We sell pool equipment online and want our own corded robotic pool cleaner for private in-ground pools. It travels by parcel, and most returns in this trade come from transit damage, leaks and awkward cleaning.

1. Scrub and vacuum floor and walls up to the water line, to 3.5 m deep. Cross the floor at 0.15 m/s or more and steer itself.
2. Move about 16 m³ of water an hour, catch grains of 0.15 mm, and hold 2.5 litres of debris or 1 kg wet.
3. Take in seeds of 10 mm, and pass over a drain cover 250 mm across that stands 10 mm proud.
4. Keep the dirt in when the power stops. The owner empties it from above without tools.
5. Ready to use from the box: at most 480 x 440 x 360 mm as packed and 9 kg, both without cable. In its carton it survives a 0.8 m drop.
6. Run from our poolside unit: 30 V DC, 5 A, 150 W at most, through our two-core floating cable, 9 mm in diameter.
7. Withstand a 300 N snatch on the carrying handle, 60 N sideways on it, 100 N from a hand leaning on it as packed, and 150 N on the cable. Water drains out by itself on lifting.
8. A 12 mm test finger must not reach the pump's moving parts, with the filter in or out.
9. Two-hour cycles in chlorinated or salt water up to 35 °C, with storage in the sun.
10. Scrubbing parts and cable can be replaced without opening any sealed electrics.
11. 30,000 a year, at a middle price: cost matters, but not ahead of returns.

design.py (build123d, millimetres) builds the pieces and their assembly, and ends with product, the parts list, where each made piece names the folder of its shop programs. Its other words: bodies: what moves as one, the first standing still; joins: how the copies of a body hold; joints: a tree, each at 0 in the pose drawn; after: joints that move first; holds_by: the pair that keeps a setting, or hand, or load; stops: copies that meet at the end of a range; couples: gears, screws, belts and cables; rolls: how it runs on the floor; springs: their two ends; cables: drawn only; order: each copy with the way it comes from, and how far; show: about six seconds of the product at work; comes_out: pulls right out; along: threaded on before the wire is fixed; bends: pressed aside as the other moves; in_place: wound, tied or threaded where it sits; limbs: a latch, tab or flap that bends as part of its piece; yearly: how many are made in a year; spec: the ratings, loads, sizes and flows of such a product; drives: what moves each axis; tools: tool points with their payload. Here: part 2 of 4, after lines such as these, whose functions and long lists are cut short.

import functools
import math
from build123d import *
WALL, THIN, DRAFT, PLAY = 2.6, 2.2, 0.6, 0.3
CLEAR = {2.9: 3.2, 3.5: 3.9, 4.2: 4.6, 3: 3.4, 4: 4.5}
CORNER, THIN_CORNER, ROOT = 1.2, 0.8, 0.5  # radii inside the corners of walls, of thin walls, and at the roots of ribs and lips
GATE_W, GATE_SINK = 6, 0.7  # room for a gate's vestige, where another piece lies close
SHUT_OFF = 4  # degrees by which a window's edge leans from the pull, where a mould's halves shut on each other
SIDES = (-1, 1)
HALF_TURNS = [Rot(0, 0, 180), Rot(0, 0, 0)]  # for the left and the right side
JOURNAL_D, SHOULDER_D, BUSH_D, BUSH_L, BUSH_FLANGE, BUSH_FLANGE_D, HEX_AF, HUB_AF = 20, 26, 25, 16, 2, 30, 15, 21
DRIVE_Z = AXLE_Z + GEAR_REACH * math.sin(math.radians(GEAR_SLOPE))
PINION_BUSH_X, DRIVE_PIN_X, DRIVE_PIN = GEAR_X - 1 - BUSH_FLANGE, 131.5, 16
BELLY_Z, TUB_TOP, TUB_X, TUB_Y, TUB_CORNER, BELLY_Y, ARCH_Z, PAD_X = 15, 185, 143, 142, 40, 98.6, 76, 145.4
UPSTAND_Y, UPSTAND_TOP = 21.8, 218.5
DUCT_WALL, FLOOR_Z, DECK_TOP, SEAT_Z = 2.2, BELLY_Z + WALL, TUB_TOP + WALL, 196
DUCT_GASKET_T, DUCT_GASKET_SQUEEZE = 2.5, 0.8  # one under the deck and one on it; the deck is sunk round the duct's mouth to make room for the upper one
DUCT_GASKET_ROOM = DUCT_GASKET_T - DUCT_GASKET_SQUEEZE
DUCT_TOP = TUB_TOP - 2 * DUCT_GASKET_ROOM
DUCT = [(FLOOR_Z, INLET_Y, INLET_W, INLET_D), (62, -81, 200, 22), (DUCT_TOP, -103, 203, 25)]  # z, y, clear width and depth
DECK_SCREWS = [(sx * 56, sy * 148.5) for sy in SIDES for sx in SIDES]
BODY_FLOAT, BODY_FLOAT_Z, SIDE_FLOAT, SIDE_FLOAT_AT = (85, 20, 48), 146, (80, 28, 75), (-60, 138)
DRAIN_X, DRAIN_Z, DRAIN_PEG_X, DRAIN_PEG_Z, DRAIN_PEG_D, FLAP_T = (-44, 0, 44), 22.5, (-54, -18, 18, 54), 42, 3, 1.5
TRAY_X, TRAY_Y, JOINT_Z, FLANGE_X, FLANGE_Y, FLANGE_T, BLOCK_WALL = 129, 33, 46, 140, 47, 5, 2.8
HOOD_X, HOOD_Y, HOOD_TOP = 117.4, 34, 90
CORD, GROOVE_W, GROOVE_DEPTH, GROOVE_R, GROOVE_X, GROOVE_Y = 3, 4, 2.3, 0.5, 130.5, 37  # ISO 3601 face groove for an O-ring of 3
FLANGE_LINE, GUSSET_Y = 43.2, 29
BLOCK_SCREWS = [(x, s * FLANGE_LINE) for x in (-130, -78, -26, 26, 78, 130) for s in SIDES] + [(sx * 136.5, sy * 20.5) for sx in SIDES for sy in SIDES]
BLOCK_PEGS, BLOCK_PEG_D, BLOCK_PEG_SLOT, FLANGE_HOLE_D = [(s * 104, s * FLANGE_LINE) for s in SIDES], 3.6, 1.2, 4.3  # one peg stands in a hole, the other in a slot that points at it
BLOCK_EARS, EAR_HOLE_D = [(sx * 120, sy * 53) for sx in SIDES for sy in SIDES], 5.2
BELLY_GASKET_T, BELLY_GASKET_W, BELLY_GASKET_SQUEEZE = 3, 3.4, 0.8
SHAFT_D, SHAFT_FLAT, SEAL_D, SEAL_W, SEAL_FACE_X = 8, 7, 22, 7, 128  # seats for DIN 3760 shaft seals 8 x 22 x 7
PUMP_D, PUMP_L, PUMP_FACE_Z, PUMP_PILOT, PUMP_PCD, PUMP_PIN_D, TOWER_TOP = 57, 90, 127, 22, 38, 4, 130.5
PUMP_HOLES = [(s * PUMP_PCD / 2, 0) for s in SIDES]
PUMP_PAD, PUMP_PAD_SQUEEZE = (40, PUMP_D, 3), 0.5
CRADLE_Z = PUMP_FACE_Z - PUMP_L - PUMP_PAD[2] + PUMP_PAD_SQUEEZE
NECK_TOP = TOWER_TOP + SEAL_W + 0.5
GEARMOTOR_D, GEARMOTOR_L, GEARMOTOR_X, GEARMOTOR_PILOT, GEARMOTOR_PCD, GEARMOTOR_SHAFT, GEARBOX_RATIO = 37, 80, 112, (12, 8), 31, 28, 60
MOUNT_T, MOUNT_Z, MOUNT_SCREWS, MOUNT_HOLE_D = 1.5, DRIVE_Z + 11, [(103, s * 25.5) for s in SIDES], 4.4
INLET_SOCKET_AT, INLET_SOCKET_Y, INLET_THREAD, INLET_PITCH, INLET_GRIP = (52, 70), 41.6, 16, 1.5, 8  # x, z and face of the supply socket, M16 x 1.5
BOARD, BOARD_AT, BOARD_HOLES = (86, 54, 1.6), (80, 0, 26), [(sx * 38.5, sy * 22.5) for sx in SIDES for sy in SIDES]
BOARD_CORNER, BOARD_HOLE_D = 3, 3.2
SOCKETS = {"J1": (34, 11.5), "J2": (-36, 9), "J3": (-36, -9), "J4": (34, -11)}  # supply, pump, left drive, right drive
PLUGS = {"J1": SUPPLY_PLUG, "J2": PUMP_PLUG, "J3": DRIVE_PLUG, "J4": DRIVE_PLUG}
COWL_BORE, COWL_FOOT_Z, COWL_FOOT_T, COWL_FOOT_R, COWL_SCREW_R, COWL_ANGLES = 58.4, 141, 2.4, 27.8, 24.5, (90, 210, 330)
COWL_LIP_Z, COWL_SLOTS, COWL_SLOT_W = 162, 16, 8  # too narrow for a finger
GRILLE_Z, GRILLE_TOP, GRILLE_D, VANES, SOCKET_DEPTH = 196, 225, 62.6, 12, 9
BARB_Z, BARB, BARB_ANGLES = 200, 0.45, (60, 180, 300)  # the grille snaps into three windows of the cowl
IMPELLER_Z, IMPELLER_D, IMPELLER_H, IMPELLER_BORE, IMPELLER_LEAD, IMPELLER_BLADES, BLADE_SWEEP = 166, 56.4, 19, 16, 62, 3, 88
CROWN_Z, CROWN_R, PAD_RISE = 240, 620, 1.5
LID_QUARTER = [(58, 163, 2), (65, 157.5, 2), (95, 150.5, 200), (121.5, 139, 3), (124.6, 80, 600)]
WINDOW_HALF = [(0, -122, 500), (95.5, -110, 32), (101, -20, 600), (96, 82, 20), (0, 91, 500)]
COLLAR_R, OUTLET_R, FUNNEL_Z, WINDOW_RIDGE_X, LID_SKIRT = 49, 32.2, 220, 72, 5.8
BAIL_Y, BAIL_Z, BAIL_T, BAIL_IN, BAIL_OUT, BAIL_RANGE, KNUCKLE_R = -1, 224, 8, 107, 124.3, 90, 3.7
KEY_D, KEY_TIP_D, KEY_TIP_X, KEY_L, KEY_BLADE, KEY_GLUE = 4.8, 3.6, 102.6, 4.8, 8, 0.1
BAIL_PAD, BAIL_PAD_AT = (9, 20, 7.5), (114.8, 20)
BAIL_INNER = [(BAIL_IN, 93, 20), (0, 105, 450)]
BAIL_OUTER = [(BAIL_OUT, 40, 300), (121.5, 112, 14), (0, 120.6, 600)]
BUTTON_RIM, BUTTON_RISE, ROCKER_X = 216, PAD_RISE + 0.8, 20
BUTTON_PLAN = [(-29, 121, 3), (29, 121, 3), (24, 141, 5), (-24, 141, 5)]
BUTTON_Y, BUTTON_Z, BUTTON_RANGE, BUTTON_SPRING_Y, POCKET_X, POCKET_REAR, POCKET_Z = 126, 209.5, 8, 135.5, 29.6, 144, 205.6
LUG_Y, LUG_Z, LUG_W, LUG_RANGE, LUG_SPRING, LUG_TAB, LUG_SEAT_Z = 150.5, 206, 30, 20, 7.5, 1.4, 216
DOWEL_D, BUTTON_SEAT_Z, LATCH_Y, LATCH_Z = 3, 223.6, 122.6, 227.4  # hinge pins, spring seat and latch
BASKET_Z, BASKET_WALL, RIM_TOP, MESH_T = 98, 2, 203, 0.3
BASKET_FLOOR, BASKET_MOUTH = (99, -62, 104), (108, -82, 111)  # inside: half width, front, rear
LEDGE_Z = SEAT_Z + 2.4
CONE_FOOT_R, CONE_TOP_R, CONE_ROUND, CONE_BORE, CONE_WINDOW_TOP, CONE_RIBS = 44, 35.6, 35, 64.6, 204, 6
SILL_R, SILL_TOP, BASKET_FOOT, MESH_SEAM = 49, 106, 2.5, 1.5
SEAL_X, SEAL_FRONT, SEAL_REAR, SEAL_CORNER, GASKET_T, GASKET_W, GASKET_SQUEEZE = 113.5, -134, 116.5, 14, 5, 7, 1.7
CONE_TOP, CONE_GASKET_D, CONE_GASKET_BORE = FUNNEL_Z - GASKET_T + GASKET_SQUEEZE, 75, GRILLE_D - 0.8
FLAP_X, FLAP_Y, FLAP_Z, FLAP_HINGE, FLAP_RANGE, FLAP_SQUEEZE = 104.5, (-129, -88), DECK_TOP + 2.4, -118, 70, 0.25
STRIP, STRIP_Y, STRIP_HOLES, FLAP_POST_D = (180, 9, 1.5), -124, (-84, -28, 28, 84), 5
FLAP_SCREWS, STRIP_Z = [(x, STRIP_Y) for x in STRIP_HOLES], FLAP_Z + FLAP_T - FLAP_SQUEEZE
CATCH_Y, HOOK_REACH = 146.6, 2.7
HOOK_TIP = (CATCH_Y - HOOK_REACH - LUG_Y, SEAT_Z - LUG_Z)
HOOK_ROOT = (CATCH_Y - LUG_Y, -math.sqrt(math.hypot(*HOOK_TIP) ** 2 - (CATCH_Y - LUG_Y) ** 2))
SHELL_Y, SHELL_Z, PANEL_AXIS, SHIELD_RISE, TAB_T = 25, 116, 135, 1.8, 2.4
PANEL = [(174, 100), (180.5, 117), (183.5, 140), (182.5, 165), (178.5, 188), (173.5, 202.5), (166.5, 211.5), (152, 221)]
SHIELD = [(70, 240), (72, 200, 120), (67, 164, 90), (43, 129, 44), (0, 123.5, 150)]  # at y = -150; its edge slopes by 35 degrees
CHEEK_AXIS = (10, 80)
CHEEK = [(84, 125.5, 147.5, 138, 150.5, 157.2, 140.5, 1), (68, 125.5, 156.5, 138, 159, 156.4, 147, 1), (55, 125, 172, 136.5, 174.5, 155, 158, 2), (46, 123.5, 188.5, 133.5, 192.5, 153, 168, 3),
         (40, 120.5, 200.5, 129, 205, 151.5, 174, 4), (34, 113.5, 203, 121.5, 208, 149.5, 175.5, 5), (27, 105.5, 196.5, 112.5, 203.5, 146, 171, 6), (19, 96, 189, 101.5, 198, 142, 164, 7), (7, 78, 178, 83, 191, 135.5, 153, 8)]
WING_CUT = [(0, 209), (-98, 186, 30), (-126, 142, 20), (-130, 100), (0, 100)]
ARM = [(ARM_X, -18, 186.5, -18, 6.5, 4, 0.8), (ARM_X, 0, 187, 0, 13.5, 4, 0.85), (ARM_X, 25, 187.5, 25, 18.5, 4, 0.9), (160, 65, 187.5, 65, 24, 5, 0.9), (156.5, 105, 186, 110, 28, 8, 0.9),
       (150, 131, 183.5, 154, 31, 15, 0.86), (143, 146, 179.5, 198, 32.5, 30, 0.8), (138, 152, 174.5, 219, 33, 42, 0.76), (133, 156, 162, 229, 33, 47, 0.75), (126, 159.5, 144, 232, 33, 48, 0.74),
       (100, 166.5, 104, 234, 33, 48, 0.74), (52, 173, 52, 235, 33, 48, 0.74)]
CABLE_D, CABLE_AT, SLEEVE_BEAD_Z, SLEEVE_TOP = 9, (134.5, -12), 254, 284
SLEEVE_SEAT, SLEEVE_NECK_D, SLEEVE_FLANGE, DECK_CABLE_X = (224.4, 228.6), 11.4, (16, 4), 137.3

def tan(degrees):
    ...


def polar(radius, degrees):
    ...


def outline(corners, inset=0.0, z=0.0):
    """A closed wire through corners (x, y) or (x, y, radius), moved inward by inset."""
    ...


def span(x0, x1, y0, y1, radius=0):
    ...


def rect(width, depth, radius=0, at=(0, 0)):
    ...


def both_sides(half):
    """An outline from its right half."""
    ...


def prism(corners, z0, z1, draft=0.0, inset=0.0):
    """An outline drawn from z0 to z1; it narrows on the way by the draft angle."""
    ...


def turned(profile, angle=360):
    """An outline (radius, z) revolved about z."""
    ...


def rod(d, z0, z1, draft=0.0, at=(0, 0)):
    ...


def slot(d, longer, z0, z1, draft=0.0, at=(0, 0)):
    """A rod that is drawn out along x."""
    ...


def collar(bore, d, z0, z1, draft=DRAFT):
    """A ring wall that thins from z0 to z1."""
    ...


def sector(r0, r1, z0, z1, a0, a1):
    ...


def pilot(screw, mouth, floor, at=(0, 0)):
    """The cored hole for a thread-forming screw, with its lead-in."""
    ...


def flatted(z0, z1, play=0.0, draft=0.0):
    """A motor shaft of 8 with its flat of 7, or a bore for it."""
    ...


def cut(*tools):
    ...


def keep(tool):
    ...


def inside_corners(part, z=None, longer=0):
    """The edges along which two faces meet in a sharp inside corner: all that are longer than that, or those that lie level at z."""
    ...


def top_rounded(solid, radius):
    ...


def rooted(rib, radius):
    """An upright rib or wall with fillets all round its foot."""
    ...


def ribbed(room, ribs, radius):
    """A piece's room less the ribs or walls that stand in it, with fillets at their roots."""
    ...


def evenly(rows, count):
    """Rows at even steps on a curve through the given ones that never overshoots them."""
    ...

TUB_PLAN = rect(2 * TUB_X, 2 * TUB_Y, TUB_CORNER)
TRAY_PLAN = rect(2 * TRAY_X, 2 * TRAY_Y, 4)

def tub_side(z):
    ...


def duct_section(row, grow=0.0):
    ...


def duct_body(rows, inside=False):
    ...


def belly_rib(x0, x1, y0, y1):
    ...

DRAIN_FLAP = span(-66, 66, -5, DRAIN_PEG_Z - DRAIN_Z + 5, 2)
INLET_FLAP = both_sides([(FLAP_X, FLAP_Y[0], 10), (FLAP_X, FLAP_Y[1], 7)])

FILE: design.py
def make_drain_flap():
    """The pump sucks it shut; it lets the well run empty when the robot is lifted out. Its barbed stems are pulled through the wall"""
    r = DRAIN_PEG_D / 2
    with BuildPart() as flap:
        extrude(Face(outline(DRAIN_FLAP)), FLAP_T)
        with Locations([(x, DRAIN_PEG_Z - DRAIN_Z) for x in DRAIN_PEG_X]):
            add(turned([(0, 0), (r, 0), (r, -WALL), (r + 0.6, -WALL), (r - 0.6, -WALL - 4), (0, -WALL - 4)]))
    return flap.part


def make_inlet_flap():
    with BuildPart() as flap:
        extrude(Face(outline(INLET_FLAP)), FLAP_T)
        with Locations([(*at, FLAP_T) for at in FLAP_SCREWS]):
            Hole(FLAP_POST_D / 2 + 0.2)
    return flap.part


def make_flap_strip():
    """It is screwed down on four posts, and so squeezes the inlet flap's root by a sixth"""
    with BuildPart() as strip:
        with BuildSketch():
            RectangleRounded(*STRIP[:2], 3)
            with Locations([(x, 0) for x in STRIP_HOLES]):
                Circle(CLEAR[2.9] / 2, mode=Mode.SUBTRACT)
        extrude(amount=STRIP[2])
    return strip.part


def duct(rows):
    with BuildPart() as tube:
        add(duct_body(rows))
        cut(duct_body(rows, True))
    return tube.part


def make_inlet_nozzle():
    return duct(DUCT[:2])


def make_inlet_duct():
    """It rises from the nozzle past the brush to the basket's rim"""
    return duct(DUCT[1:])


def make_duct_gasket():
    """One lies on the duct's end under the deck, and one on the deck under the basket, so that no grain slips past the cloths"""
    return frame_gasket([duct_section(DUCT[2], DUCT_WALL), duct_section(DUCT[2])], DUCT_GASKET_T)


WELL = span(-BASKET_MOUTH[0] - 3, BASKET_MOUTH[0] + 3, BASKET_MOUTH[1] - 3, BASKET_MOUTH[2] + 3, 9)
WELL_RIM = [(x, y if y > 0 else FLAP_Y[0] - 5.3, r) for x, y, r in WELL]


def make_deck():
    """It closes the well round the basket, and holds the duct down"""
    rim, throat, mouth = tub_side(TUB_TOP) - TUB_X, duct_section(DUCT[2]), duct_section(DUCT[2], DUCT_WALL + 0.6)
    with BuildPart() as deck:
        add(prism(TUB_PLAN, TUB_TOP, DECK_TOP, inset=-rim))
        add([prism(rect(12, 16, 5, (x, y - math.copysign(3, y))), TUB_TOP, DECK_TOP) for x, y in DECK_SCREWS])
        add(prism(TUB_PLAN, TUB_TOP, TUB_TOP - 3, 2, WALL + PLAY - rim))
        cut(prism(TUB_PLAN, TUB_TOP - 3, TUB_TOP, 2, WALL + PLAY - rim + 1.8))
        add(prism(duct_section(DUCT[2], 5), TUB_TOP, DUCT_TOP - 2.5))
        cut(prism(mouth, DUCT_TOP - 3, TUB_TOP - DUCT_GASKET_ROOM))
        add(prism(WELL_RIM, DECK_TOP, SEAT_Z, 1, -THIN - 0.2))
        cut(prism(WELL_RIM, DECK_TOP, SEAT_Z, -1, -0.2))
        cut(prism(mouth, DECK_TOP - DUCT_GASKET_ROOM, DECK_TOP))
        fillet(inside_corners(deck.part, DECK_TOP), THIN_CORNER)
        fillet(inside_corners(deck.part, TUB_TOP), ROOT)
        for z in (DECK_TOP, TUB_TOP):  # seats of the duct's gaskets
            fillet(inside_corners(deck.part, z - DUCT_GASKET_ROOM), ROOT)
        cut(prism(WELL, TUB_TOP - 3, SEAT_Z, -1, (DECK_TOP - TUB_TOP + 3) * tan(1) - 0.2), prism(throat, TUB_TOP - DUCT_GASKET_ROOM, DECK_TOP), *[rod(8, DUCT_TOP - 3, DECK_TOP, at=at) for at in FLAP_SCREWS])
        cut(*[prism(rect(12, 2 * UPSTAND_Y + 1.4, at=(s * (tub_side(TUB_TOP) - WALL + 5.6), 0)), TUB_TOP, DECK_TOP) for s in SIDES])
        cut(*[prism(rect(12, 24, at=(s * 144, 0)), TUB_TOP - 4, TUB_TOP) for s in SIDES])
        cut(*[rod(CLEAR[4.2], TUB_TOP, DECK_TOP, at=at) for at in DECK_SCREWS])
        cut(prism(rect(20, CABLE_D + 0.4, CABLE_D / 2, (DECK_CABLE_X - CABLE_D / 2 + 9.8, CABLE_AT[1])), TUB_TOP - 4, DECK_TOP))  # an open notch for the cable
    return deck.part


def make_body_float():
    with BuildPart() as block:
        Box(*BODY_FLOAT)
    return block.part


def make_side_float():
    with BuildPart() as block:
        Box(*SIDE_FLOAT)
    return block.part


# ---------------------------------------------------------------- motor block and pump

GROOVE_PLAN = rect(2 * GROOVE_X, 2 * GROOVE_Y, 9)
HOOD_PLAN = rect(2 * HOOD_X, 2 * HOOD_Y, 5)
FLANGE_PLAN = rect(2 * FLANGE_X, 2 * FLANGE_Y, 5)
BELLY_GASKET_EDGES = [rect(2 * (TRAY_X + g), 2 * (TRAY_Y + g), 4 + g) for g in (0.5 + BELLY_GASKET_W, 0.5)]


def make_motor_tray():
    with BuildPart() as tray:
        add(prism(TRAY_PLAN, BELLY_Z, JOINT_Z, -1))
        add(prism(FLANGE_PLAN, JOINT_Z, JOINT_Z - FLANGE_T, 1))
        add([prism(rect(12, 18, 5, (x, y - math.copysign(3, y))), JOINT_Z, JOINT_Z - FLANGE_T, 1) for x, y in BLOCK_EARS])
        cut(prism(rect(2 * TRAY_X, 2 * TRAY_Y, 6), BELLY_Z + BLOCK_WALL, JOINT_Z, -1, BLOCK_WALL))
        cut(prism(GROOVE_PLAN, JOINT_Z - GROOVE_DEPTH, JOINT_Z, inset=-GROOVE_W / 2) - prism(GROOVE_PLAN, 0, JOINT_Z, inset=GROOVE_W / 2))
        for z, radius in ((BELLY_Z + BLOCK_WALL, CORNER), (JOINT_Z - FLANGE_T, THIN_CORNER), (JOINT_Z - GROOVE_DEPTH, GROOVE_R)):
            fillet(inside_corners(tray.part, z), radius)
        boss = Rot(180, 0, 0) * rooted(rod(7, FLANGE_T - JOINT_Z, 11.5 - JOINT_Z, 1), ROOT)
        add([(Pos(*at) * boss) & prism(FLANGE_PLAN, JOINT_Z, JOINT_Z - 12, 1) for at in BLOCK_SCREWS])
        with Locations(BLOCK_SCREWS):
            cut(pilot(3.5, JOINT_Z, JOINT_Z - 10))
        cut(*[rod(EAR_HOLE_D, 0, JOINT_Z, at=at) for at in BLOCK_EARS])
        add([rod(BLOCK_PEG_D, JOINT_Z, JOINT_Z + 3, 1, at) + rod(BLOCK_PEG_D - 0.1, JOINT_Z + 3, JOINT_Z + 3.8, 30, at) for at in BLOCK_PEGS])
        rib = rooted(prism(span(PUMP_PAD[0] / 2, 44.5, -1.2, 1.2), BELLY_Z + BLOCK_WALL, CRADLE_Z + 8, DRAFT), ROOT)
        cradle = rib - turned([(0, CRADLE_Z), (PUMP_D / 2 + 0.2, CRADLE_Z), (PUMP_D / 2 + PLAY, CRADLE_Z + 6.5), (PUMP_D / 2 + 1.3, CRADLE_Z + 8), (0, CRADLE_Z + 8)])
        with PolarLocations(0, 4, start_angle=45):  # the pump motor's cradle
            add(cradle)
        with Locations([(BOARD_AT[0] + x, BOARD_AT[1] + y) for x, y in BOARD_HOLES]):
            add(rooted(rod(6.2, BELLY_Z + BLOCK_WALL, BOARD_AT[2], 1), ROOT))
            cut(pilot(2.9, BOARD_AT[2], BELLY_Z + 2.4))
        add(collar(51, 55, BELLY_Z + 0.2, BELLY_Z - 1, 10))
        add([belly_rib(s * 120, s * 120, -28, 28) for s in SIDES] + [belly_rib(*sorted((s * 27.5, s * 56)), 0, 0) for s in SIDES] + [belly_rib(0, 0, *sorted((s * 27.5, s * 31))) for s in SIDES])
        cut(turned([(0, BELLY_Z - 1), (26, BELLY_Z - 1), (0, BELLY_Z + 1.1)]) & rod(40, BELLY_Z - 1, 20))
    return tray.part


def hood(wall):
    """The room over the motors, or with a wall the housing's outside."""
    tower_top = TOWER_TOP if wall else PUMP_FACE_Z
    box, tower = prism(HOOD_PLAN, JOINT_Z, HOOD_TOP + wall, 1, -wall), rod(PUMP_D + 2.4 + 2 * wall, HOOD_TOP, tower_top, 1)
    return top_rounded(box, CORNER + wall / 4) + top_rounded(tower, CORNER + wall / 4)


def seal_seat(bore):
    return turned([(0, 0), (SEAL_D / 2 + 0.5, 0), (SEAL_D / 2, -0.6), (SEAL_D / 2, -SEAL_W), (bore / 2, -SEAL_W), (bore / 2, -12), (0, -12)])


def neck_bore():
    """One pin of the mould forms the seats of the gearmotor's pilot, the seal and the pinion's bush, so that they are in line."""
    mouth, pilot_d = FLANGE_X, GEARMOTOR_PILOT[0] + 0.05
    bush = rod(BUSH_D, PINION_BUSH_X, SEAL_FACE_X, DRAFT) + rod(BUSH_D + 0.8, mouth, mouth - 0.6, 45)
    return Plane.YZ * Pos(0, DRIVE_Z) * (bush + Pos(0, 0, SEAL_FACE_X) * seal_seat(pilot_d))


def pin_window():
    """The drive shaft's cross pin is pressed in through it."""
    return rod(DOWEL_D + 1.6, DRIVE_Z, DRIVE_Z + BUSH_D, at=(DRIVE_PIN_X, 0))


def make_motor_housing(socket_hole=INLET_THREAD):
    """No screw passes its wall: the pump motor stands on the tray's cradle, and a pilot and two pins hold it in the tower."""
    top = JOINT_Z + FLANGE_T
    gusset = Plane.XZ * prism([(HOOD_X + 1, top - 1), (FLANGE_X - 1, top - 1), (FLANGE_X - 1, top + 2), (HOOD_X + 1, top + 24)], -FLANGE_Y, FLANGE_Y)
    with BuildPart() as housing:
        add(hood(BLOCK_WALL))
        add(prism(FLANGE_PLAN, JOINT_Z, top, 1))
        add(rod(SEAL_D + 6, TOWER_TOP, NECK_TOP, 1))
        add([turn * (Plane.YZ * rod(BUSH_D + 2 * WALL, HOOD_X + 1, FLANGE_X, DRAFT, (0, DRIVE_Z))) for turn in HALF_TURNS])
        add(Plane.XZ * rod(INLET_THREAD + 6, -HOOD_Y - 1, -INLET_SOCKET_Y, 1, INLET_SOCKET_AT))
        fillet(inside_corners(housing.part), CORNER)
        add([turn * (gusset & prism(rect(400, 2.4, at=(0, s * GUSSET_Y)), top - 1, top + 24, DRAFT)) for s in SIDES for turn in HALF_TURNS])
        fillet(inside_corners(housing.part, longer=10), ROOT)
        add([turn * (Plane.YZ * prism(span(-1.4, 1.4, top - 2, DRIVE_Z), HOOD_X + 1, FLANGE_X - 1, DRAFT)) for turn in HALF_TURNS])
        cut(hood(0), Plane.XZ * rod(socket_hole, 1 - HOOD_Y, -INLET_SOCKET_Y, at=INLET_SOCKET_AT))
        with Locations([(s * x, y) for x, y in MOUNT_SCREWS for s in SIDES]):
            add(rod(7.4, HOOD_TOP, MOUNT_Z, 1))
            cut(pilot(3.5, MOUNT_Z, HOOD_TOP - 0.5))
        fillet(inside_corners(housing.part, HOOD_TOP), ROOT)
        with Locations([polar(COWL_SCREW_R, a) for a in COWL_ANGLES]):
            add(rooted(rod(6.4, TOWER_TOP, COWL_FOOT_Z, 1), ROOT))
            cut(pilot(2.9, COWL_FOOT_Z, TOWER_TOP + 1))
        with Locations(PUMP_HOLES):
            add(rod(PUMP_PIN_D, PUMP_FACE_Z, PUMP_FACE_Z - 3.5, 1) + rod(PUMP_PIN_D - 0.12, PUMP_FACE_Z - 3.5, PUMP_FACE_Z - 4.5, 30))
        cut(Pos(0, 0, NECK_TOP) * seal_seat(10), rod(PUMP_PILOT + 0.1, PUMP_FACE_Z, PUMP_FACE_Z + 1.7))
        cut(*[turn * neck_bore() for turn in HALF_TURNS])
        cut(*[turn * pin_window() for turn in HALF_TURNS])
        cut(*[rod(FLANGE_HOLE_D, JOINT_Z, top, at=at) for at in BLOCK_SCREWS])
        cut(*[Pos(x, y) * Rot(0, 0, math.degrees(math.atan2(y, x))) * slot(BLOCK_PEG_D + 0.1, longer, JOINT_Z, top) for (x, y), longer in zip(BLOCK_PEGS, (BLOCK_PEG_SLOT, 0))])
    return housing.part


def make_pump_pad():
    """Squeezed by a sixth on the cradle, it presses the pump motor up against the tower's top"""
    return ring(*PUMP_PAD)


def make_belly_gasket():
    """It keeps the pump from drawing water past the motor tray"""
    return frame_gasket(BELLY_GASKET_EDGES, BELLY_GASKET_T)


MOUNT_HOLES = [polar(GEARMOTOR_PCD / 2, 45 + 90 * k) for k in range(4)]
MOUNT_W, MOUNT_FOOT_W, MOUNT_FOOT_L, MOUNT_BEND, MOUNT_HALF_H, MOUNT_RELIEF, MOUNT_BORE = 62, 11, 15, 1.5, 17, 3, 12.6
MOUNT_KNEE = MOUNT_Z - DRIVE_Z - MOUNT_T - MOUNT_BEND


def mount_outline(feet):
    """The upright, with its feet up to that height."""
    inner = MOUNT_W / 2 - MOUNT_FOOT_W
    relief = [(inner, MOUNT_KNEE - 2, 1), (inner - MOUNT_RELIEF, MOUNT_KNEE - 2, 1), (inner - MOUNT_RELIEF, MOUNT_HALF_H, 3)]
    return both_sides([(MOUNT_W / 2, -MOUNT_HALF_H, 4), (MOUNT_W / 2, feet), (inner, feet), *relief])


def make_motor_mount():
    """A stamped upright for the gearmotor's face with two bent feet; z = 0 is that face, y points up. Its holes have play, since the gearmotor's pilot does the centring."""
    foot = MOUNT_Z - DRIVE_Z
    bent = [(MOUNT_KNEE - 1, 0), (foot - MOUNT_T, 0, MOUNT_BEND), (foot - MOUNT_T, -MOUNT_FOOT_L), (foot, -MOUNT_FOOT_L), (foot, MOUNT_T, MOUNT_BEND + MOUNT_T), (MOUNT_KNEE - 1, MOUNT_T)]
    with BuildPart() as mount:
        extrude(Face(outline(mount_outline(MOUNT_KNEE))), MOUNT_T, dir=(0, 0, 1))
        add([Plane.YZ * prism(bent, s * (MOUNT_W / 2 - MOUNT_FOOT_W), s * MOUNT_W / 2) for s in SIDES])
        cut(rod(MOUNT_BORE, 0, MOUNT_T), *[rod(CLEAR[3], 0, MOUNT_T, at=at) for at in MOUNT_HOLES])
        cut(*[Plane.XZ * rod(MOUNT_HOLE_D, -foot, MOUNT_T - foot, at=(y, x - GEARMOTOR_X)) for x, y in MOUNT_SCREWS])
    return mount.part


def pole(socket, side):
    """Where that pin of a socket stands on the board."""
    x, y = SOCKETS[socket]
    return x, y + side * PLUGS[socket][0] / 2


def make_control_board():
    with BuildPart() as board:
        with BuildSketch():
            RectangleRounded(*BOARD[:2], BOARD_CORNER)
            with Locations(BOARD_HOLES):
                Circle(BOARD_HOLE_D / 2, mode=Mode.SUBTRACT)
            for socket, plug in PLUGS.items():
                with Locations([pole(socket, s) for s in SIDES]):
                    Circle(plug[-1] / 2, mode=Mode.SUBTRACT)
        extrude(amount=BOARD[2])
    return board.part


def impeller_ramp(low, high):
    """A left-handed helical ramp between two heights over the blade's middle surface."""
    start, height = -BLADE_SWEEP / 2 - 25, (BLADE_SWEEP + 70) * IMPELLER_LEAD / 360
    a0, a1 = start - high * 360 / IMPELLER_LEAD, start - low * 360 / IMPELLER_LEAD
    slice_ = Face(Wire([Edge.make_line(polar(5, a0), polar(33, a0)), Edge.make_three_point_arc(polar(33, a0), polar(33, (a0 + a1) / 2), polar(33, a1)),
                        Edge.make_line(polar(33, a1), polar(5, a1)), Edge.make_three_point_arc(polar(5, a1), polar(5, (a0 + a1) / 2), polar(5, a0))]))
    ramp = Solid.extrude_linear_with_rotation(slice_, (0, 0, 0), (0, 0, height), BLADE_SWEEP + 70)
    return (Pos(0, 0, IMPELLER_H / 2 + start * IMPELLER_LEAD / 360) * ramp).mirror(Plane.XZ)


def under_blades():
    """The room under each blade. It widens downward, outside the tip and from the upper edge, and runs out beyond the lower edge."""
    half, edge = BLADE_SWEEP / 2, (IMPELLER_H + BLADE_SWEEP * IMPELLER_LEAD / 360) / 2
    tip = IMPELLER_D / 2 + 1
    cone = Rot(0, 0, -half - 14) * turned([(6, -1), (tip + 23 * tan(2 * SHUT_OFF), -1), (tip, 22), (6, 22)], BLADE_SWEEP + 28)
    beyond = Rot(0, 0, -half) * Pos(0, 0, edge) * Rot(-SHUT_OFF, 0, 0) * prism(span(0, 40, -20, 0), -25, 10)
    room = (impeller_ramp(-22, 0) & cone) - beyond
    return [Rot(0, 0, 60 + k * 360 / IMPELLER_BLADES) * room for k in range(IMPELLER_BLADES)]


def make_impeller():
    """About 16 m3/h at 2800 rpm, anticlockwise seen from above"""
    with BuildPart() as impeller:
        add(rod(15.2, 0, IMPELLER_H, DRAFT))
        cut(*under_blades())  # under each blade the hub is drafted the other way
        add([rod(14.7, 0, IMPELLER_H, -DRAFT) & room for room in under_blades()])
        with PolarLocations(0, IMPELLER_BLADES, start_angle=60):
            add(impeller_ramp(-1.1, 1.1) & sector(6, IMPELLER_D / 2, -1, 22, -BLADE_SWEEP / 2, BLADE_SWEEP / 2))
        cut(flatted(IMPELLER_BORE, 0, 0.02, -DRAFT), rod(CLEAR[4], 0, 20), rod(SHAFT_D + 1, 0, 1, 45))
    return impeller.part


COWL_TOP, SOCKET_TAPER = GRILLE_Z + SOCKET_DEPTH, SOCKET_DEPTH * tan(DRAFT)


def cowl_windows(reach=0.4):
    """Slots between bars, that far past the bore; the mould's halves meet on their leaning floors."""
    side_view = [(COWL_FOOT_R - 0.5, COWL_FOOT_Z - 1), (COWL_FOOT_R - reach, COWL_FOOT_Z + COWL_FOOT_T), (COWL_BORE / 2 - reach, COWL_LIP_Z), (40, COWL_LIP_Z), (40, COWL_FOOT_Z - 1)]
    slot = prism(span(20, 45, -COWL_SLOT_W / 2, COWL_SLOT_W / 2), COWL_FOOT_Z - 1, COWL_LIP_Z, DRAFT) & (Plane.XZ * prism(side_view, -5, 5))
    return [Rot(0, 0, (k + 0.5) * 360 / COWL_SLOTS) * slot for k in range(COWL_SLOTS)]


def barb_windows():
    """The mould reaches them from below, along the shroud."""
    top = BARB_Z + 0.1
    lean = (top - GRILLE_Z) * tan(SHUT_OFF)
    r = GRILLE_D / 2 - 0.05 - lean
    ring = turned([(r - (GRILLE_Z - COWL_FOOT_Z) * tan(DRAFT), COWL_FOOT_Z), (r, GRILLE_Z), (r + lean, top), (GRILLE_D, top), (GRILLE_D, COWL_FOOT_Z)])
    window = ring & (prism(span(20, 40, -8.6, 8.6), top, GRILLE_Z, -SHUT_OFF) + prism(span(20, 40, -8.6, 8.6), GRILLE_Z, COWL_FOOT_Z, -1, -lean))
    return [Rot(0, 0, a) * window for a in BARB_ANGLES]


def key_notch():
    """For the grille's key."""
    return prism(span(COWL_BORE / 2, COWL_BORE / 2 + 6, -2.1, 2.1), GRILLE_Z + 3, COWL_TOP, -SHUT_OFF)

def make_pump_cowl():
    """The inner flow guide: a shroud on a ring of bars, which keep fingers from the impeller when the basket is out"""
    r, socket = COWL_BORE / 2, GRILLE_D / 2 + 0.04
    lean = lambda z: (z - COWL_FOOT_Z) * tan(0.8) - 0.3
    with BuildPart() as cowl:
        add(turned([(20.5, COWL_FOOT_Z), (r + THIN - 0.3, COWL_FOOT_Z), (r + THIN + lean(GRILLE_Z - 4), GRILLE_Z - 4), (socket + 2, GRILLE_Z - 2), (socket + 2.15, COWL_TOP), (socket + 0.5, COWL_TOP),
                    (socket, COWL_TOP - 0.6), (socket - SOCKET_TAPER, GRILLE_Z), (r + lean(GRILLE_Z), GRILLE_Z), (r + lean(COWL_LIP_Z), COWL_LIP_Z), (COWL_FOOT_R, COWL_FOOT_Z + COWL_FOOT_T),
                    (20.5, COWL_FOOT_Z + COWL_FOOT_T)]))
        cut(*cowl_windows(), *barb_windows())
        cut(*[rod(CLEAR[2.9], COWL_FOOT_Z, COWL_FOOT_Z + COWL_FOOT_T, at=polar(COWL_SCREW_R, a)) for a in COWL_ANGLES])
        cut(key_notch())
    return cowl.part


def make_outlet_grille():
    r, bore = GRILLE_D / 2, COWL_BORE / 2
    vane = prism(span(6, bore + 1, -0.95, 0.95), GRILLE_Z, GRILLE_TOP, DRAFT) & (Plane.XZ * prism([(0, GRILLE_Z), (r, GRILLE_Z), (r, GRILLE_TOP - 0.8), (19, GRILLE_TOP - 1.2, 30), (5, GRILLE_TOP - 7), (0, GRILLE_TOP - 7)], -2, 2))
    with BuildPart() as grille:
        add(turned([(bore, GRILLE_Z), (r - 0.6, GRILLE_Z), (r - SOCKET_TAPER, GRILLE_Z + 0.5), (r, COWL_TOP), (r - 0.25, GRILLE_TOP, 0.5), (bore + 0.35, GRILLE_TOP, 0.5)]))
        with PolarLocations(0, VANES, start_angle=180 / VANES):
            add(vane)
        add(rod(15, GRILLE_Z, GRILLE_TOP - 5.3, DRAFT))
        fillet(inside_corners(grille.part, longer=15), THIN_CORNER)
        cut(rod(11, GRILLE_Z, GRILLE_TOP - 9.5, 1), turned([(0, GRILLE_TOP - 7.3), (6, GRILLE_TOP - 5.3), (6, GRILLE_TOP), (0, GRILLE_TOP)]))
        add([Rot(0, 0, a - 15) * turned([(r - 0.5, BARB_Z - 3), (r + BARB, BARB_Z - 0.4), (r + BARB, BARB_Z), (r - 0.5, BARB_Z)], 30) for a in BARB_ANGLES])
        add(prism(span(r - 1, r + 1.8, -1.9, 1.9), COWL_TOP, COWL_TOP - 2.4))  # key
        with PolarLocations(0, 3):  # ribs under the lip of the basket's cone: the jet can't lift the grille
            add(prism(span(r - 1, r + 2.3, -1, 1), COWL_TOP, CONE_TOP - BASKET_WALL - 0.6, DRAFT))
    return grille.part


# ---------------------------------------------------------------- basket and lid


@functools.cache
def crown(rise=0.0):
    """All that lies under the robot's crown, raised or lowered."""
    ball = Solid.make_sphere(CROWN_R + rise, Plane((0, 0, CROWN_Z - CROWN_R), x_dir=(0, 0, -1), z_dir=(1, 0, 0)))
    return ball & prism(rect(420, 420), 90, 260)


def crown_z(x, y, rise=0.0):
    return CROWN_Z - CROWN_R + math.sqrt((CROWN_R + rise) ** 2 - x * x - y * y)


def crown_corners(part, rise):
    """The inside corners that lie on the crown, raised or lowered."""
    return [edge for edge in inside_corners(part) if all(abs(crown_z(p.X, p.Y, rise) - p.Z) < 0.01 for p in (edge @ 0.1, edge @ 0.5, edge @ 0.9))]


def basket_plan(z):
    t = (z - BASKET_Z - BASKET_WALL) / (SEAT_Z - BASKET_Z - BASKET_WALL)
    return [a + (b - a) * t for a, b in zip(BASKET_FLOOR, BASKET_MOUTH)]


def basket_body(inset, z0, z1):
    return Solid.make_loft([outline(span(-x, x, front, rear, 6), inset, z) for z in (z0, z1) for x, front, rear in [basket_plan(z)]], ruled=True)


def basket_wall(which):
    """A plane on the inside of that wall: x along it, y up it, z out of the basket."""
    (x0, f0, r0), (x1, f1, r1) = basket_plan(BASKET_Z), basket_plan(SEAT_Z)
    out, low, high = {"left": ((-1, 0), x0, x1), "right": ((1, 0), x0, x1), "front": ((0, -1), -f0, -f1), "rear": ((0, 1), r0, r1)}[which]
    out, middle = Vector(*out), Vector(0, (f0 + r0) / 2 if out[0] else 0)
    return Plane(middle + out * low + Vector(0, 0, BASKET_Z), x_dir=Vector(0, 0, 1).cross(out), z_dir=out * (SEAT_Z - BASKET_Z) - Vector(0, 0, high - low))


MESH_H = 84
SIDE_MESH, END_MESH = [(-76, 3, 2), (76, 3, 2), (76, MESH_H, 2), (-76, MESH_H, 2)], span(-92, 92, 3, MESH_H, 2)
FLOOR_MESH, FLOOR_MESH_HOLE = span(-97, 97, BASKET_FLOOR[1] + 1, BASKET_FLOOR[2] - 1, 6), 2 * SILL_R + 1
BASKET_FLOOR_Z = BASKET_Z + BASKET_WALL
CONE_MESH = (BASKET_FLOOR_Z, CONE_WINDOW_TOP + 5)
WALL_MESHES = {"left": SIDE_MESH, "right": SIDE_MESH, "front": END_MESH, "rear": END_MESH}
GASKET_EDGES = [span(-SEAL_X - g, SEAL_X + g, SEAL_FRONT - g, SEAL_REAR + g, SEAL_CORNER + g) for g in (GASKET_W / 2, -GASKET_W / 2)]
SEAL_PLAN = span(-SEAL_X, SEAL_X, SEAL_FRONT, SEAL_REAR, SEAL_CORNER)
FLAP_PAN = both_sides([(FLAP_X + 1.2, FLAP_Y[0] - 0.8, 11), (FLAP_X + 1.2, -72)])  # the flap lies low, to open fully under the lid


def cone_r(z):
    return CONE_FOOT_R + (CONE_TOP_R - CONE_FOOT_R) * (z - BASKET_Z) / (CONE_TOP - BASKET_Z)


def cone(wall):
    """Flat behind its six ribs, and of one radius from foot to top between them."""
    section = lambda z: outline([(*polar(cone_r(z) / math.cos(math.pi / CONE_RIBS), k * 360 / CONE_RIBS), CONE_ROUND) for k in range(CONE_RIBS)], -wall, z)
    return Solid.make_loft([section(BASKET_Z), section(CONE_TOP)], ruled=True)


def cone_windows():
    sections = [outline(span(cone_r(z) - 6, cone_r(z) + 6, -0.41 * cone_r(z), 0.41 * cone_r(z)), z=z) for z in (BASKET_Z - 1, CONE_WINDOW_TOP)]
    window = Solid.make_loft(sections, ruled=True) & cone(BASKET_WALL)
    return [Rot(0, 0, k * 360 / CONE_RIBS) * window for k in range(CONE_RIBS)]


def make_filter_basket():
    """Moulded onto its six cloths. They lie flush on the dirty side, so that the flow presses them on the ribs; a sill and six covering ribs hold the cone's cloth from outside too."""
    floor, rim = BASKET_FLOOR_Z, GASKET_W / 2 + 0.5
    foot = span(-BASKET_FLOOR[0], BASKET_FLOOR[0], *BASKET_FLOOR[1:], 6)
    cover = Solid.make_loft([outline(span(cone_r(z) + 1, cone_r(z) + BASKET_WALL + 0.8, -half, half), z=z) for z, half in ((floor, 5.4), (CONE_TOP - 1, 4.4))], ruled=True)
    with BuildPart() as basket:
        add(basket_body(-BASKET_WALL, BASKET_Z, SEAT_Z))
        add(prism(SEAL_PLAN, SEAT_Z, RIM_TOP, 1, -rim - 2))
        add([prism(span(-22, 22, *sorted((s * CATCH_Y, y)), 2), SEAT_Z, LEDGE_Z) for s, y in zip(SIDES, (SEAL_FRONT, SEAL_REAR))])
        for s, y in zip(SIDES, (SEAL_FRONT, SEAL_REAR)):  # bead and ribs of each catch
            bead = [(s * (LUG_Y + along), LUG_Z + up) for along, up in (HOOK_ROOT, HOOK_TIP, (HOOK_ROOT[0], HOOK_TIP[1]))]
            rib = [(y, LEDGE_Z - 1), (s * (CATCH_Y - 2), LEDGE_Z - 1), (s * (CATCH_Y - 2.5), LEDGE_Z + 1), (y + s * (rim + 4), RIM_TOP - 0.2), (y, RIM_TOP - 0.2)]
            add(Plane.YZ * prism(bead, -LUG_W / 2, LUG_W / 2))
            add([(Plane.YZ * prism(rib, -30, 30)) & prism(rect(2, 400, at=(x, 0)), SEAT_Z, RIM_TOP, DRAFT) for x in (-19, -6.5, 6.5, 19)])
        add(prism(FLAP_PAN, SEAT_Z, DECK_TOP, 1, -BASKET_WALL - 0.2))
        cut(basket_body(0, floor, LEDGE_Z + 0.5), prism(SEAL_PLAN, LEDGE_Z, RIM_TOP, -1, -rim))
        cut(prism(FLAP_PAN, FLAP_Z, LEDGE_Z, -1), prism(duct_section(DUCT[2]), DECK_TOP, FLAP_Z))
        for z in (floor, DECK_TOP, FLAP_Z, SEAT_Z, LEDGE_Z):
            fillet(inside_corners(basket.part, z), THIN_CORNER)
        with Locations(FLAP_SCREWS):
            add(rod(FLAP_POST_D, FLAP_Z, STRIP_Z))
            add(rod(6.2, DECK_TOP, STRIP_Z - 10.6, 1))
            cut(pilot(2.9, STRIP_Z, STRIP_Z - 9.2))
        for which, half in (("left", 71), ("right", 71), ("front", 87), ("rear", 87)):
            cut(*[basket_wall(which) * prism(span(*sorted((s * 4, s * half)), low, high, 5), BASKET_WALL + 1, -2, 14) for s in SIDES for low, high in ((7, 41), (46, MESH_H - 4))])
            cut(basket_wall(which) * prism(WALL_MESHES[which], -0.4, MESH_T))
        add(prism(foot, BASKET_Z, BASKET_Z - BASKET_FOOT, 2, -1) - prism(foot, BASKET_Z, BASKET_Z - BASKET_FOOT, -2, 0.8))  # it stands on this rim
        fillet(inside_corners(basket.part, BASKET_Z), ROOT)
        cut(prism(FLOOR_MESH, floor - MESH_T, floor + 0.4) - rod(FLOOR_MESH_HOLE, BASKET_Z, SILL_TOP))
        ring = rod(FLOOR_MESH_HOLE + 8, BASKET_Z, floor)
        cut(*[prism(span(*sorted((s * 4, s * 91)), y0, y1, 5), BASKET_Z, floor) - ring for s in SIDES for y0, y1 in ((BASKET_FLOOR[1] + 6, -4), (4, BASKET_FLOOR[2] - 6))])
        add([cone(BASKET_WALL), rooted(rod(2 * SILL_R, floor, SILL_TOP, 3), ROOT)])
        with PolarLocations(0, CONE_RIBS, start_angle=180 / CONE_RIBS):
            add(cover)
        cut(top_rounded(cone(0) & rod(120, BASKET_Z, CONE_TOP - BASKET_WALL), THIN_CORNER), rod(CONE_BORE, CONE_TOP - 3, CONE_TOP), *cone_windows())
        cut(make_cone_mesh())
    return basket.part


def die_cut(corners, thickness=MESH_T):
    with BuildPart() as panel:
        extrude(Face(outline(corners)), thickness, dir=(0, 0, 1))
    return panel.part


def make_side_mesh():
    return die_cut(SIDE_MESH)


def make_end_mesh():
    return die_cut(END_MESH)


def make_floor_mesh():
    with BuildPart() as mesh:
        add(die_cut(FLOOR_MESH))
        Cylinder(FLOOR_MESH_HOLE / 2, 2, mode=Mode.SUBTRACT)
    return mesh.part


def make_cone_mesh():
    """Cut flat and rolled; its ends meet in a rib of the basket."""
    with BuildPart() as mesh:
        add(cone(BASKET_WALL) - cone(BASKET_WALL - MESH_T))
        keep(prism(rect(120, 120), *CONE_MESH))
        cut(prism(span(-MESH_SEAM / 2, MESH_SEAM / 2, 0, 60), *CONE_MESH))
    return mesh.part


def frame_gasket(edges, thickness):
    with BuildPart() as gasket:
        extrude(Face(outline(edges[0]), [outline(edges[1])]), thickness, dir=(0, 0, 1))
    return gasket.part


def make_lid_gasket():
    return frame_gasket(GASKET_EDGES, GASKET_T)


def make_cone_gasket():
    """The window's funnel presses on it, so that no dirt passes over the cone, and its bore hugs the grille, so that the jet isn't drawn back"""
    return ring(CONE_GASKET_BORE, CONE_GASKET_D, GASKET_T)


def make_bail_pad():
    """Squeezed by 1.5 under the latched bail, it lifts the grip clear of the lid when the button is pressed"""
    return die_cut(rect(*BAIL_PAD[:2], 2), BAIL_PAD[2])


LID_PLAN = both_sides([(0, -166, 500), *[(c[0], -c[1], c[2]) for c in LID_QUARTER], *LID_QUARTER[::-1], (0, 166, 500)])
SKIRT_PLAN = [(x, y, max(r, 4)) for x, y, r in LID_PLAN]
WINDOW_PLAN = both_sides(WINDOW_HALF)
WINDOW_FRONT = outline(WINDOW_PLAN).bounding_box().min.Y
BAIL_NOSE, TROUGH_FRONT = BAIL_Y - KNUCKLE_R, BAIL_Y - 6.72


def horseshoe(inner, outer):
    """A U that is open to the front, from the right halves of its inner and outer edge."""
    edge = lambda half: half + [(-c[0], *c[1:]) for c in half[-2::-1]]
    return edge(outer) + edge(inner)[::-1]


TROUGH = horseshoe([(BAIL_IN - 0.5, TROUGH_FRONT), *[(x and x - 0.5, y - 0.5, r - 0.5) for x, y, r in BAIL_INNER]], [(140, TROUGH_FRONT), (140, 112), (0, BAIL_OUTER[-1][1] + 0.5, 600)])
FRONT_PAD, REAR_PAD = both_sides([(69, -108), (66, -158), (58, -172)]), both_sides([(68, 96), (66, 130), (58, 172)])
GRIP_MARKS = [(-143, 6.5), (-149.5, 9), (-156, 6.5)]
POCKET = span(-POCKET_X, POCKET_X, 119, POCKET_REAR, 3)
TROUGH_DEPTH, DOWEL_HOLE, LID_PINS = BAIL_T + 0.2, DOWEL_D - 0.04, [(BUTTON_Y, BUTTON_Z), (LUG_Y, LUG_Z), (-LUG_Y, LUG_Z)]
LUG_POST_Z = LUG_Z + LUG_TAB / math.cos(math.radians(LUG_RANGE)) + (LUG_SPRING + 1.5) * tan(LUG_RANGE)


def raised(corners, rise):
    """A pad on the crown with sloping edges."""
    return prism(corners, 205, 245, 8, -2.5) & crown(rise)


def knuckle_beds(grow):
    return [prism(span(*sorted((s * (BAIL_IN - 0.5 - grow), s * 122)), BAIL_Y - 5.2 - grow, BAIL_Y + 5.2 + grow), BAIL_Z - KNUCKLE_R - 0.2 - grow, 226) for s in SIDES]


def gate_relief():
    """A slot from below, in which the vestige of the window's gate stands"""
    return prism(rect(GATE_W + 2, 2 * GATE_SINK + 2, at=(0, WINDOW_FRONT)), 215, 229, SHUT_OFF) & crown(-0.4)


def make_lid():
    seal_z = LEDGE_Z + GASKET_T - GASKET_SQUEEZE
    with BuildPart() as lid:
        add([crown(), *[raised(corners, PAD_RISE) for corners in (FRONT_PAD, REAR_PAD)]])
        keep(prism(LID_PLAN, 245, 195, DRAFT, -0.25))
        with BuildPart(mode=Mode.PRIVATE) as room:
            add(crown(-WALL))
            cut(*[(prism(span(-130, 130, s * 132, s * 170), 200, 245) - prism(SKIRT_PLAN, 195, 245, 1, THIN - 0.2)) - crown(-LID_SKIRT) for s in SIDES])
            cut(prism(TROUGH, 230, 200, 1, -THIN) - crown(-TROUGH_DEPTH - THIN))
            cut(prism(SEAL_PLAN, seal_z, 240, -DRAFT, -0.8) - prism(SEAL_PLAN, seal_z, 240, DRAFT, 0.8))
            cut(prism(POCKET, POCKET_Z - 2, 235, -1, -2))
            cut(prism(WINDOW_PLAN, 200, 245, inset=-2) - crown(-WALL - 2))
        cut(room.part)
        fillet(crown_corners(lid.part, -WALL), THIN_CORNER)
        fillet([edge for edge in crown_corners(lid.part, -TROUGH_DEPTH - THIN) if (edge @ 0.5).Y < SEAL_REAR], THIN_CORNER)
        under = [*knuckle_beds(1.8), *[prism(span(*sorted((s * 101, s * 106)), BAIL_Y - 4, BAIL_Y + 4), BAIL_Z - 4, 232, -1) for s in SIDES]]
        for way in HALF_TURNS:  # ears and spring post of each lug
            ear = Plane.YZ * prism([(LUG_Y - 5, LUG_Z - 4, 1.2), (LUG_Y + 4, LUG_Z - 4, 3.5), (LUG_Y + 4.6, 224), (LUG_Y - 5.6, 224)], -30, 30)
            under += [way * (ear & prism(rect(2.4, 20, at=(s * (LUG_W / 2 + 1.7), LUG_Y)), LUG_Z - 4, 224, -DRAFT)) for s in SIDES]
            under.append(way * Pos(0, LUG_Y + LUG_SPRING) * turned([(0, LUG_POST_Z), (1.5, LUG_POST_Z), (1.6, LUG_SEAT_Z), (3, LUG_SEAT_Z), (3.1, 222), (0, 222)]))
        add([feature & crown(-WALL / 2) for feature in under])
        cut(prism(TROUGH, 240, 200, 1, -0.2) - crown(-TROUGH_DEPTH))
        fillet(crown_corners(lid.part, -TROUGH_DEPTH), ROOT)
        cut(prism(POCKET, POCKET_Z, 240, -1), *knuckle_beds(0))
        fillet(inside_corners(lid.part, POCKET_Z), THIN_CORNER)
        cut(prism(WINDOW_PLAN, 200, 245, inset=3) + (prism(WINDOW_PLAN, 200, 245) - crown(-WALL)), gate_relief())
        cut(*[prism(span(*sorted((s * (BAIL_IN + 0.5), s * 126)), TROUGH_FRONT - 19, TROUGH_FRONT + 1), 215, 245) - crown(-1) for s in SIDES])
        add([Pos(0, y, crown_z(0, y, PAD_RISE)) * Rot(math.degrees(-y / CROWN_R), 0, 0) * prism([(-half, 0), (0, -1.8, half * 2), (half, 0), (0, 1.8, half * 2)], -0.5, 0.6) for y, half in GRIP_MARKS])
        add(rod(3.6, POCKET_Z, POCKET_Z + 4, 2, (0, BUTTON_SPRING_Y)))
        cut(*[Plane.YZ * rod(DOWEL_HOLE, -40, 40, at=at) for at in LID_PINS])
        cut(*[Plane.YZ * rod(KEY_TIP_D + PLAY, s * (KEY_TIP_X - 0.4), s * (BAIL_IN + 1), at=(BAIL_Y, BAIL_Z)) for s in SIDES])
    return lid.part


def funnel(inset):
    r = OUTLET_R + inset
    return turned([(0, 219), (r, 219), (r + 0.3, 231 - inset * 0.7, 3.5 - inset), (COLLAR_R + 8, 242.2 - inset * 1.1), (0, 242.2 - inset * 1.1)])


def make_window():
    with BuildPart() as window:
        add(crown(0.2) - crown(-WALL))
        keep(prism(WINDOW_PLAN, 200, 245, inset=0.15))
        add((funnel(2.3) & crown(-1)) - prism(rect(200, 200), 200, FUNNEL_Z))
        ridge = [(WINDOW_RIDGE_X - 3, -102), (WINDOW_RIDGE_X + 5, -20, 600), (WINDOW_RIDGE_X - 3.5, 80), (WINDOW_RIDGE_X - 6.5, 80), (WINDOW_RIDGE_X + 1, -20, 600), (WINDOW_RIDGE_X - 4.5, -102)]
        add([(prism([(s * c[0], *c[1:]) for c in ridge], 215, 245) & crown(1)) - crown(-1) for s in SIDES])
        add([(sector(COLLAR_R + 2, COLLAR_R + 5, 230, 245, a - 10, a + 10) & crown(1)) - crown(-1) for a in (45, 90, 135, 222, 270, 318)])
        with PolarLocations(COLLAR_R + 7.5, 4):
            add(rod(5.4, 236, 229, 1))
            cut(rod(2.4, 229, 240))  # lets the air out from under the lid
        cut(funnel(0), turned([(OUTLET_R + 0.9, FUNNEL_Z), (OUTLET_R + 4, FUNNEL_Z), (OUTLET_R + 4, FUNNEL_Z + 6)]))  # a narrow edge bears on the cone's gasket
    return window.part


BAIL_PLAN = horseshoe([(BAIL_IN, BAIL_NOSE - 1), *BAIL_INNER], [(BAIL_OUT, BAIL_NOSE - 1), *BAIL_OUTER])


def bail_channel(inset):
    return (prism(BAIL_PLAN, 205, 240, 1, inset - 0.4) & crown(-inset)) & prism(span(-140, 140, BAIL_Y + 6, 140), 200, 245, 1)


def key_shank(side, length, grow=0.0):
    """A tapered shank with a flat, from the bail's outer side inward."""
    z0, z1 = side * BAIL_OUT, side * (BAIL_OUT - length)
    return rod(KEY_D + grow, z0, z1, DRAFT) & prism(span(-4, 4, -4, (KEY_D + grow) / 2 - 0.35), z0, z1, DRAFT)


def key_seat(side):
    return Plane.YZ * Pos(BAIL_Y, BAIL_Z) * (key_shank(side, BAIL_OUT - BAIL_IN + 0.4, KEY_GLUE) + rod(KEY_D + 0.6, side * (BAIL_OUT - 0.3), side * (BAIL_OUT + 30)))


def make_bail():
    r = KNUCKLE_R
    side_view = [(-r, -r, r - 0.1), (0.6, -r), (7, -7), (7, -20), (140, -20), (140, 20), (5, 20), (5, 9), (0, 6.6), (-r, 3.2, 3)]
    with BuildPart() as bail:
        add(crown() + raised(REAR_PAD, PAD_RISE))
        cut(crown(-BAIL_T), bail_channel(THIN))
        add(Plane.YZ * rod(2 * r - 0.2, -130, 130, at=(BAIL_Y, BAIL_Z)))
        keep(prism(BAIL_PLAN, 210, 240, 1, -0.1))
        fillet(crown_corners(bail.part, -THIN), THIN_CORNER)
        keep(Plane.YZ * Pos(BAIL_Y, BAIL_Z) * prism(side_view, -130, 130))
        add(Plane.YZ * prism([(118, LATCH_Z - 3), (LATCH_Y - 1.6, LATCH_Z - 3), (LATCH_Y, LATCH_Z - 1), (LATCH_Y, LATCH_Z), (118, LATCH_Z)], -8, 8))  # latch nose
        cut(*[key_seat(s) for s in SIDES])
    return bail.part


def make_bail_key():
    """The bail's pivot pin. Its blade lies under the bracket and locks the lid until the bail stands up"""
    root, tip, r = BAIL_IN - BAIL_OUT, KEY_TIP_X - BAIL_OUT, KEY_TIP_D / 2
    with BuildPart() as key:
        add(Pos(0, 0, -BAIL_OUT) * key_shank(1, -root))
        add(turned([(0, root), (r, root), (r - 0.05, tip + 0.4), (r - 0.4, tip), (0, tip)]))
        add(prism(span(-KEY_BLADE / 2, KEY_BLADE / 2, -3, 0, 1), 0, KEY_L, 1))
    return key.part


def button_room():
    """The cap's hollow, and the window for the bail's nose."""
    return [top_rounded((prism(BUTTON_PLAN, BUTTON_RIM - 1, 235, 1, 1.8) & crown(BUTTON_RISE - THIN)).solid(), THIN_CORNER), prism(span(-10.5, 10.5, 118, 125), BUTTON_RIM - 1, LATCH_Z + 0.15, SHUT_OFF)]


def make_push_button():
    rock = BUTTON_Z - POCKET_Z
    heel = (137, BUTTON_Z + ((137 - BUTTON_Y) * math.sin(math.radians(BUTTON_RANGE)) - rock) / math.cos(math.radians(BUTTON_RANGE)))
    leg = Plane.YZ * prism([(121.8, POCKET_Z), (123.4, POCKET_Z), (BUTTON_Y + 1, POCKET_Z + 0.7), heel, (137.4, 232), (121.4, 232)], -30, 30)
    hollow, window = button_room()
    with BuildPart() as button:
        add(prism(BUTTON_PLAN, BUTTON_RIM, 235, 1, -0.1) & crown(BUTTON_RISE))
        cut(hollow)
        add([leg & prism(rect(2, 30, at=(s * ROCKER_X, 130)), POCKET_Z, 232, -DRAFT) & crown(BUTTON_RISE - 1) for s in SIDES])  # rockers
        fillet(inside_corners(button.part, longer=8), ROOT)
        cut(window)
        add(rod(3.6, 219, 226, -1, (0, BUTTON_SPRING_Y)) + rod(7, BUTTON_SEAT_Z, 226, at=(0, BUTTON_SPRING_Y)))
        cut(Plane.YZ * rod(DOWEL_D + 0.2, -ROCKER_X - 2, ROCKER_X + 2, at=(BUTTON_Y, BUTTON_Z)))
    return button.part


def make_lid_lug():
    """About its pin: x points away from the basket and y up. The spring presses its finger tab down."""
    back, root = HOOK_ROOT
    profile = [(12, -1.2), (12, LUG_TAB + 0.1), (3.2, LUG_TAB + 0.1), (2.4, 3.4, 2), (back, 3.4, 2.5), HOOK_ROOT, HOOK_TIP, (HOOK_TIP[0], HOOK_TIP[1] - 1.6), (back, root - 3.2), (back + 2.8, root - 3.2, 1),
               (back + 3, -3.6), (2.6, -3.2, 2), (3.4, -1.2)]
    with BuildPart() as lug:
        add([prism(profile, 0, s * LUG_W / 2, DRAFT, 0.1) for s in SIDES])
        cut(*[rod(DOWEL_D + 0.15, 0, s * LUG_W / 2, -DRAFT) for s in SIDES])
    return lug.part


# ---------------------------------------------------------------- end shells


def panel(inset):
    """The shell's front, turned about an upright axis behind it."""
    rows = [Vector(PANEL_AXIS + reach, 0, z) for reach, z in PANEL]
    points = [tuple(p + (b - a).normalized().cross(Vector(0, inset, 0))) for a, p, b in zip(rows[:1] + rows, rows, rows[1:] + rows[-1:])]
    rim = [points[-1], (points[-1][0] - 10, 0, 245), (PANEL_AXIS - 5, 0, 245), (PANEL_AXIS - 5, 0, points[0][2]), points[0]]
    section = Face(Wire([Edge.make_spline(points), *[Edge.make_line(a, b) for a, b in zip(rim, rim[1:])]]))
    return Pos(0, PANEL_AXIS) * Rot(0, 0, -160) * Solid.revolve(section, 140, Axis.Z)


def cheek(inset, side):
    sections = []
    for angle, x0, r0, x1, r1, x2, r2, bulge in evenly(CHEEK, 17):
        foot = Vector(x0, r0) + (Vector(x0, r0) - Vector(x1, r1)).normalized() * 9
        chord = Vector(x2 - x1, r2 - r1)
        belly = Vector(x1, r1) + chord / 2 + Vector(0, 0, 1).cross(chord).normalized() * 2 * bulge
        corners = [Vector(foot.X - 2, 20), foot, Vector(x1, r1), belly, Vector(x2, r2), Vector(160, 20)]
        moved = corners[:1]
        for a, p, b in zip(corners, corners[1:], corners[2:]):
            u, v = (p - a).normalized(), (b - p).normalized()
            moved.append(p + Vector(0, 0, -1).cross(u + v) * (inset / (1 + u.dot(v))))
        moved = [corners[0] + Vector(inset, inset / 2), *moved[1:], corners[-1] + Vector(-inset, inset / 2)]
        p = [Vector(side * q.X, CHEEK_AXIS[0] - polar(q.Y, angle)[0], CHEEK_AXIS[1] + polar(q.Y, angle)[1]) for q in moved]
        sections.append(Wire([Edge.make_line(p[0], p[1]), Edge.make_line(p[1], p[2]), Edge.make_bezier(*p[2:5]), Edge.make_line(p[4], p[5]), Edge.make_line(p[5], p[0])]))
    return Solid.make_loft(sections)


@functools.cache
def shell_body(inset):
    """The end shell's skin with the lid's room filled, or with an inset the room inside it."""
    middle = panel(inset)
    if not inset:
        middle += panel(-SHIELD_RISE) & (Plane.XZ * prism(both_sides(SHIELD), 150, 188, 35)) & prism(rect(200, 400), 105, 225)
    middle = middle & crown(-inset - 0.4) & prism(span(inset - 128, 128 - inset, -200, 0), 105, 245)
    limits = Plane.YZ * prism([(-SHELL_Y + inset, SHELL_Z - 1.8 + inset), (-SHELL_Y + inset, 250), (-200, 250), (-200, SHELL_Z + 1.2 + inset)], -170, 170)
    body = (middle.fuse(*[cheek(inset, s) for s in SIDES]) & limits).solid()
    return body if inset else body.fillet(THIN_CORNER, inside_corners(body, longer=100))


def shell_tabs():
    """Two channels that the deck screws hold down"""
    top, rib = DECK_TOP + TAB_T, DECK_TOP + 12
    channel = both_sides([(11, DECK_TOP), (11, rib), (9.3, rib), (9.3, top, THIN_CORNER)])
    return [Pos(x, 0) * (Plane.XZ * prism(channel, -y - 5.5, 185, -DRAFT, 0.09)) for x, y in DECK_SCREWS[:2]]


def tub_opening(foot):
    return prism(TUB_PLAN, foot, 125, inset=TUB_X - tub_side(125) - PLAY)


def shell_hollow():
    """All that the core forms: the room, the lid's opening, the open flanks and the room for the tub."""
    openings = [prism(LID_PLAN, 204, 250, inset=-0.8), prism(both_sides([(124.9, -90), (125.75, -15)]), 206, 248), Plane.YZ * prism(WING_CUT, -170, 170), tub_opening(105)]
    room = shell_body(WALL)
    room = room.fillet(CORNER, [edge for edge in room.edges() if edge.length > 180 and abs((edge @ 0.5).X) > 140])
    floor = [edge for edge in room.faces().sort_by(Axis.Z)[0].edges() if (edge @ 0.5).Y < -TUB_Y]
    return [ribbed(room.fillet(CORNER, floor), shell_tabs(), 0.4), *openings]


def shell_screw_holes():
    return [rod(CLEAR[4.2], DECK_TOP - 1, DECK_TOP + 4, at=at) for at in DECK_SCREWS[:2]]


def make_end_shell():
    with BuildPart() as shell:
        add(shell_body(0))
        for tool in shell_hollow() + shell_screw_holes():
            cut(tool)
        fillet(inside_corners(shell.part, longer=200), CORNER)
    return shell.part


# ---------------------------------------------------------------- handle


def arm(inset, side):
    """One arm and shoulder of a handle shell, from a little under the seam."""
    sections = []
    for xi, yi, xo, yo, high, round_, full in evenly(ARM, 26):
        across = Vector(side * (xo - xi), yo - yi)
        width, high, round_, corner = across.length - inset, high - inset, round_ + inset * 0.4, min(5, high / 2) - inset * 0.7
        at = lambda t, z: Vector(side * xi, yi, z) + across.normalized() * t
        lean = lambda z: z * (0.03 + 0.001 * round_)
        inner = [at(inset + lean(-3), -3), at(inset + lean(high * full), high * full), at(inset + (round_ - inset) * (1 - full) + 0.8, high), at(round_, high)]
        outer = [at(width - lean(high) - corner, high), at(width - lean(high), high), at(width - lean(high - corner), high - corner)]
        foot = at(width - lean(-3), -3)
        sections.append(Wire([Edge.make_bezier(*inner), Edge.make_line(inner[-1], outer[0]), Edge.make_bezier(*outer), Edge.make_line(outer[-1], foot), Edge.make_line(foot, inner[0])]))
    return Solid.make_loft(sections)
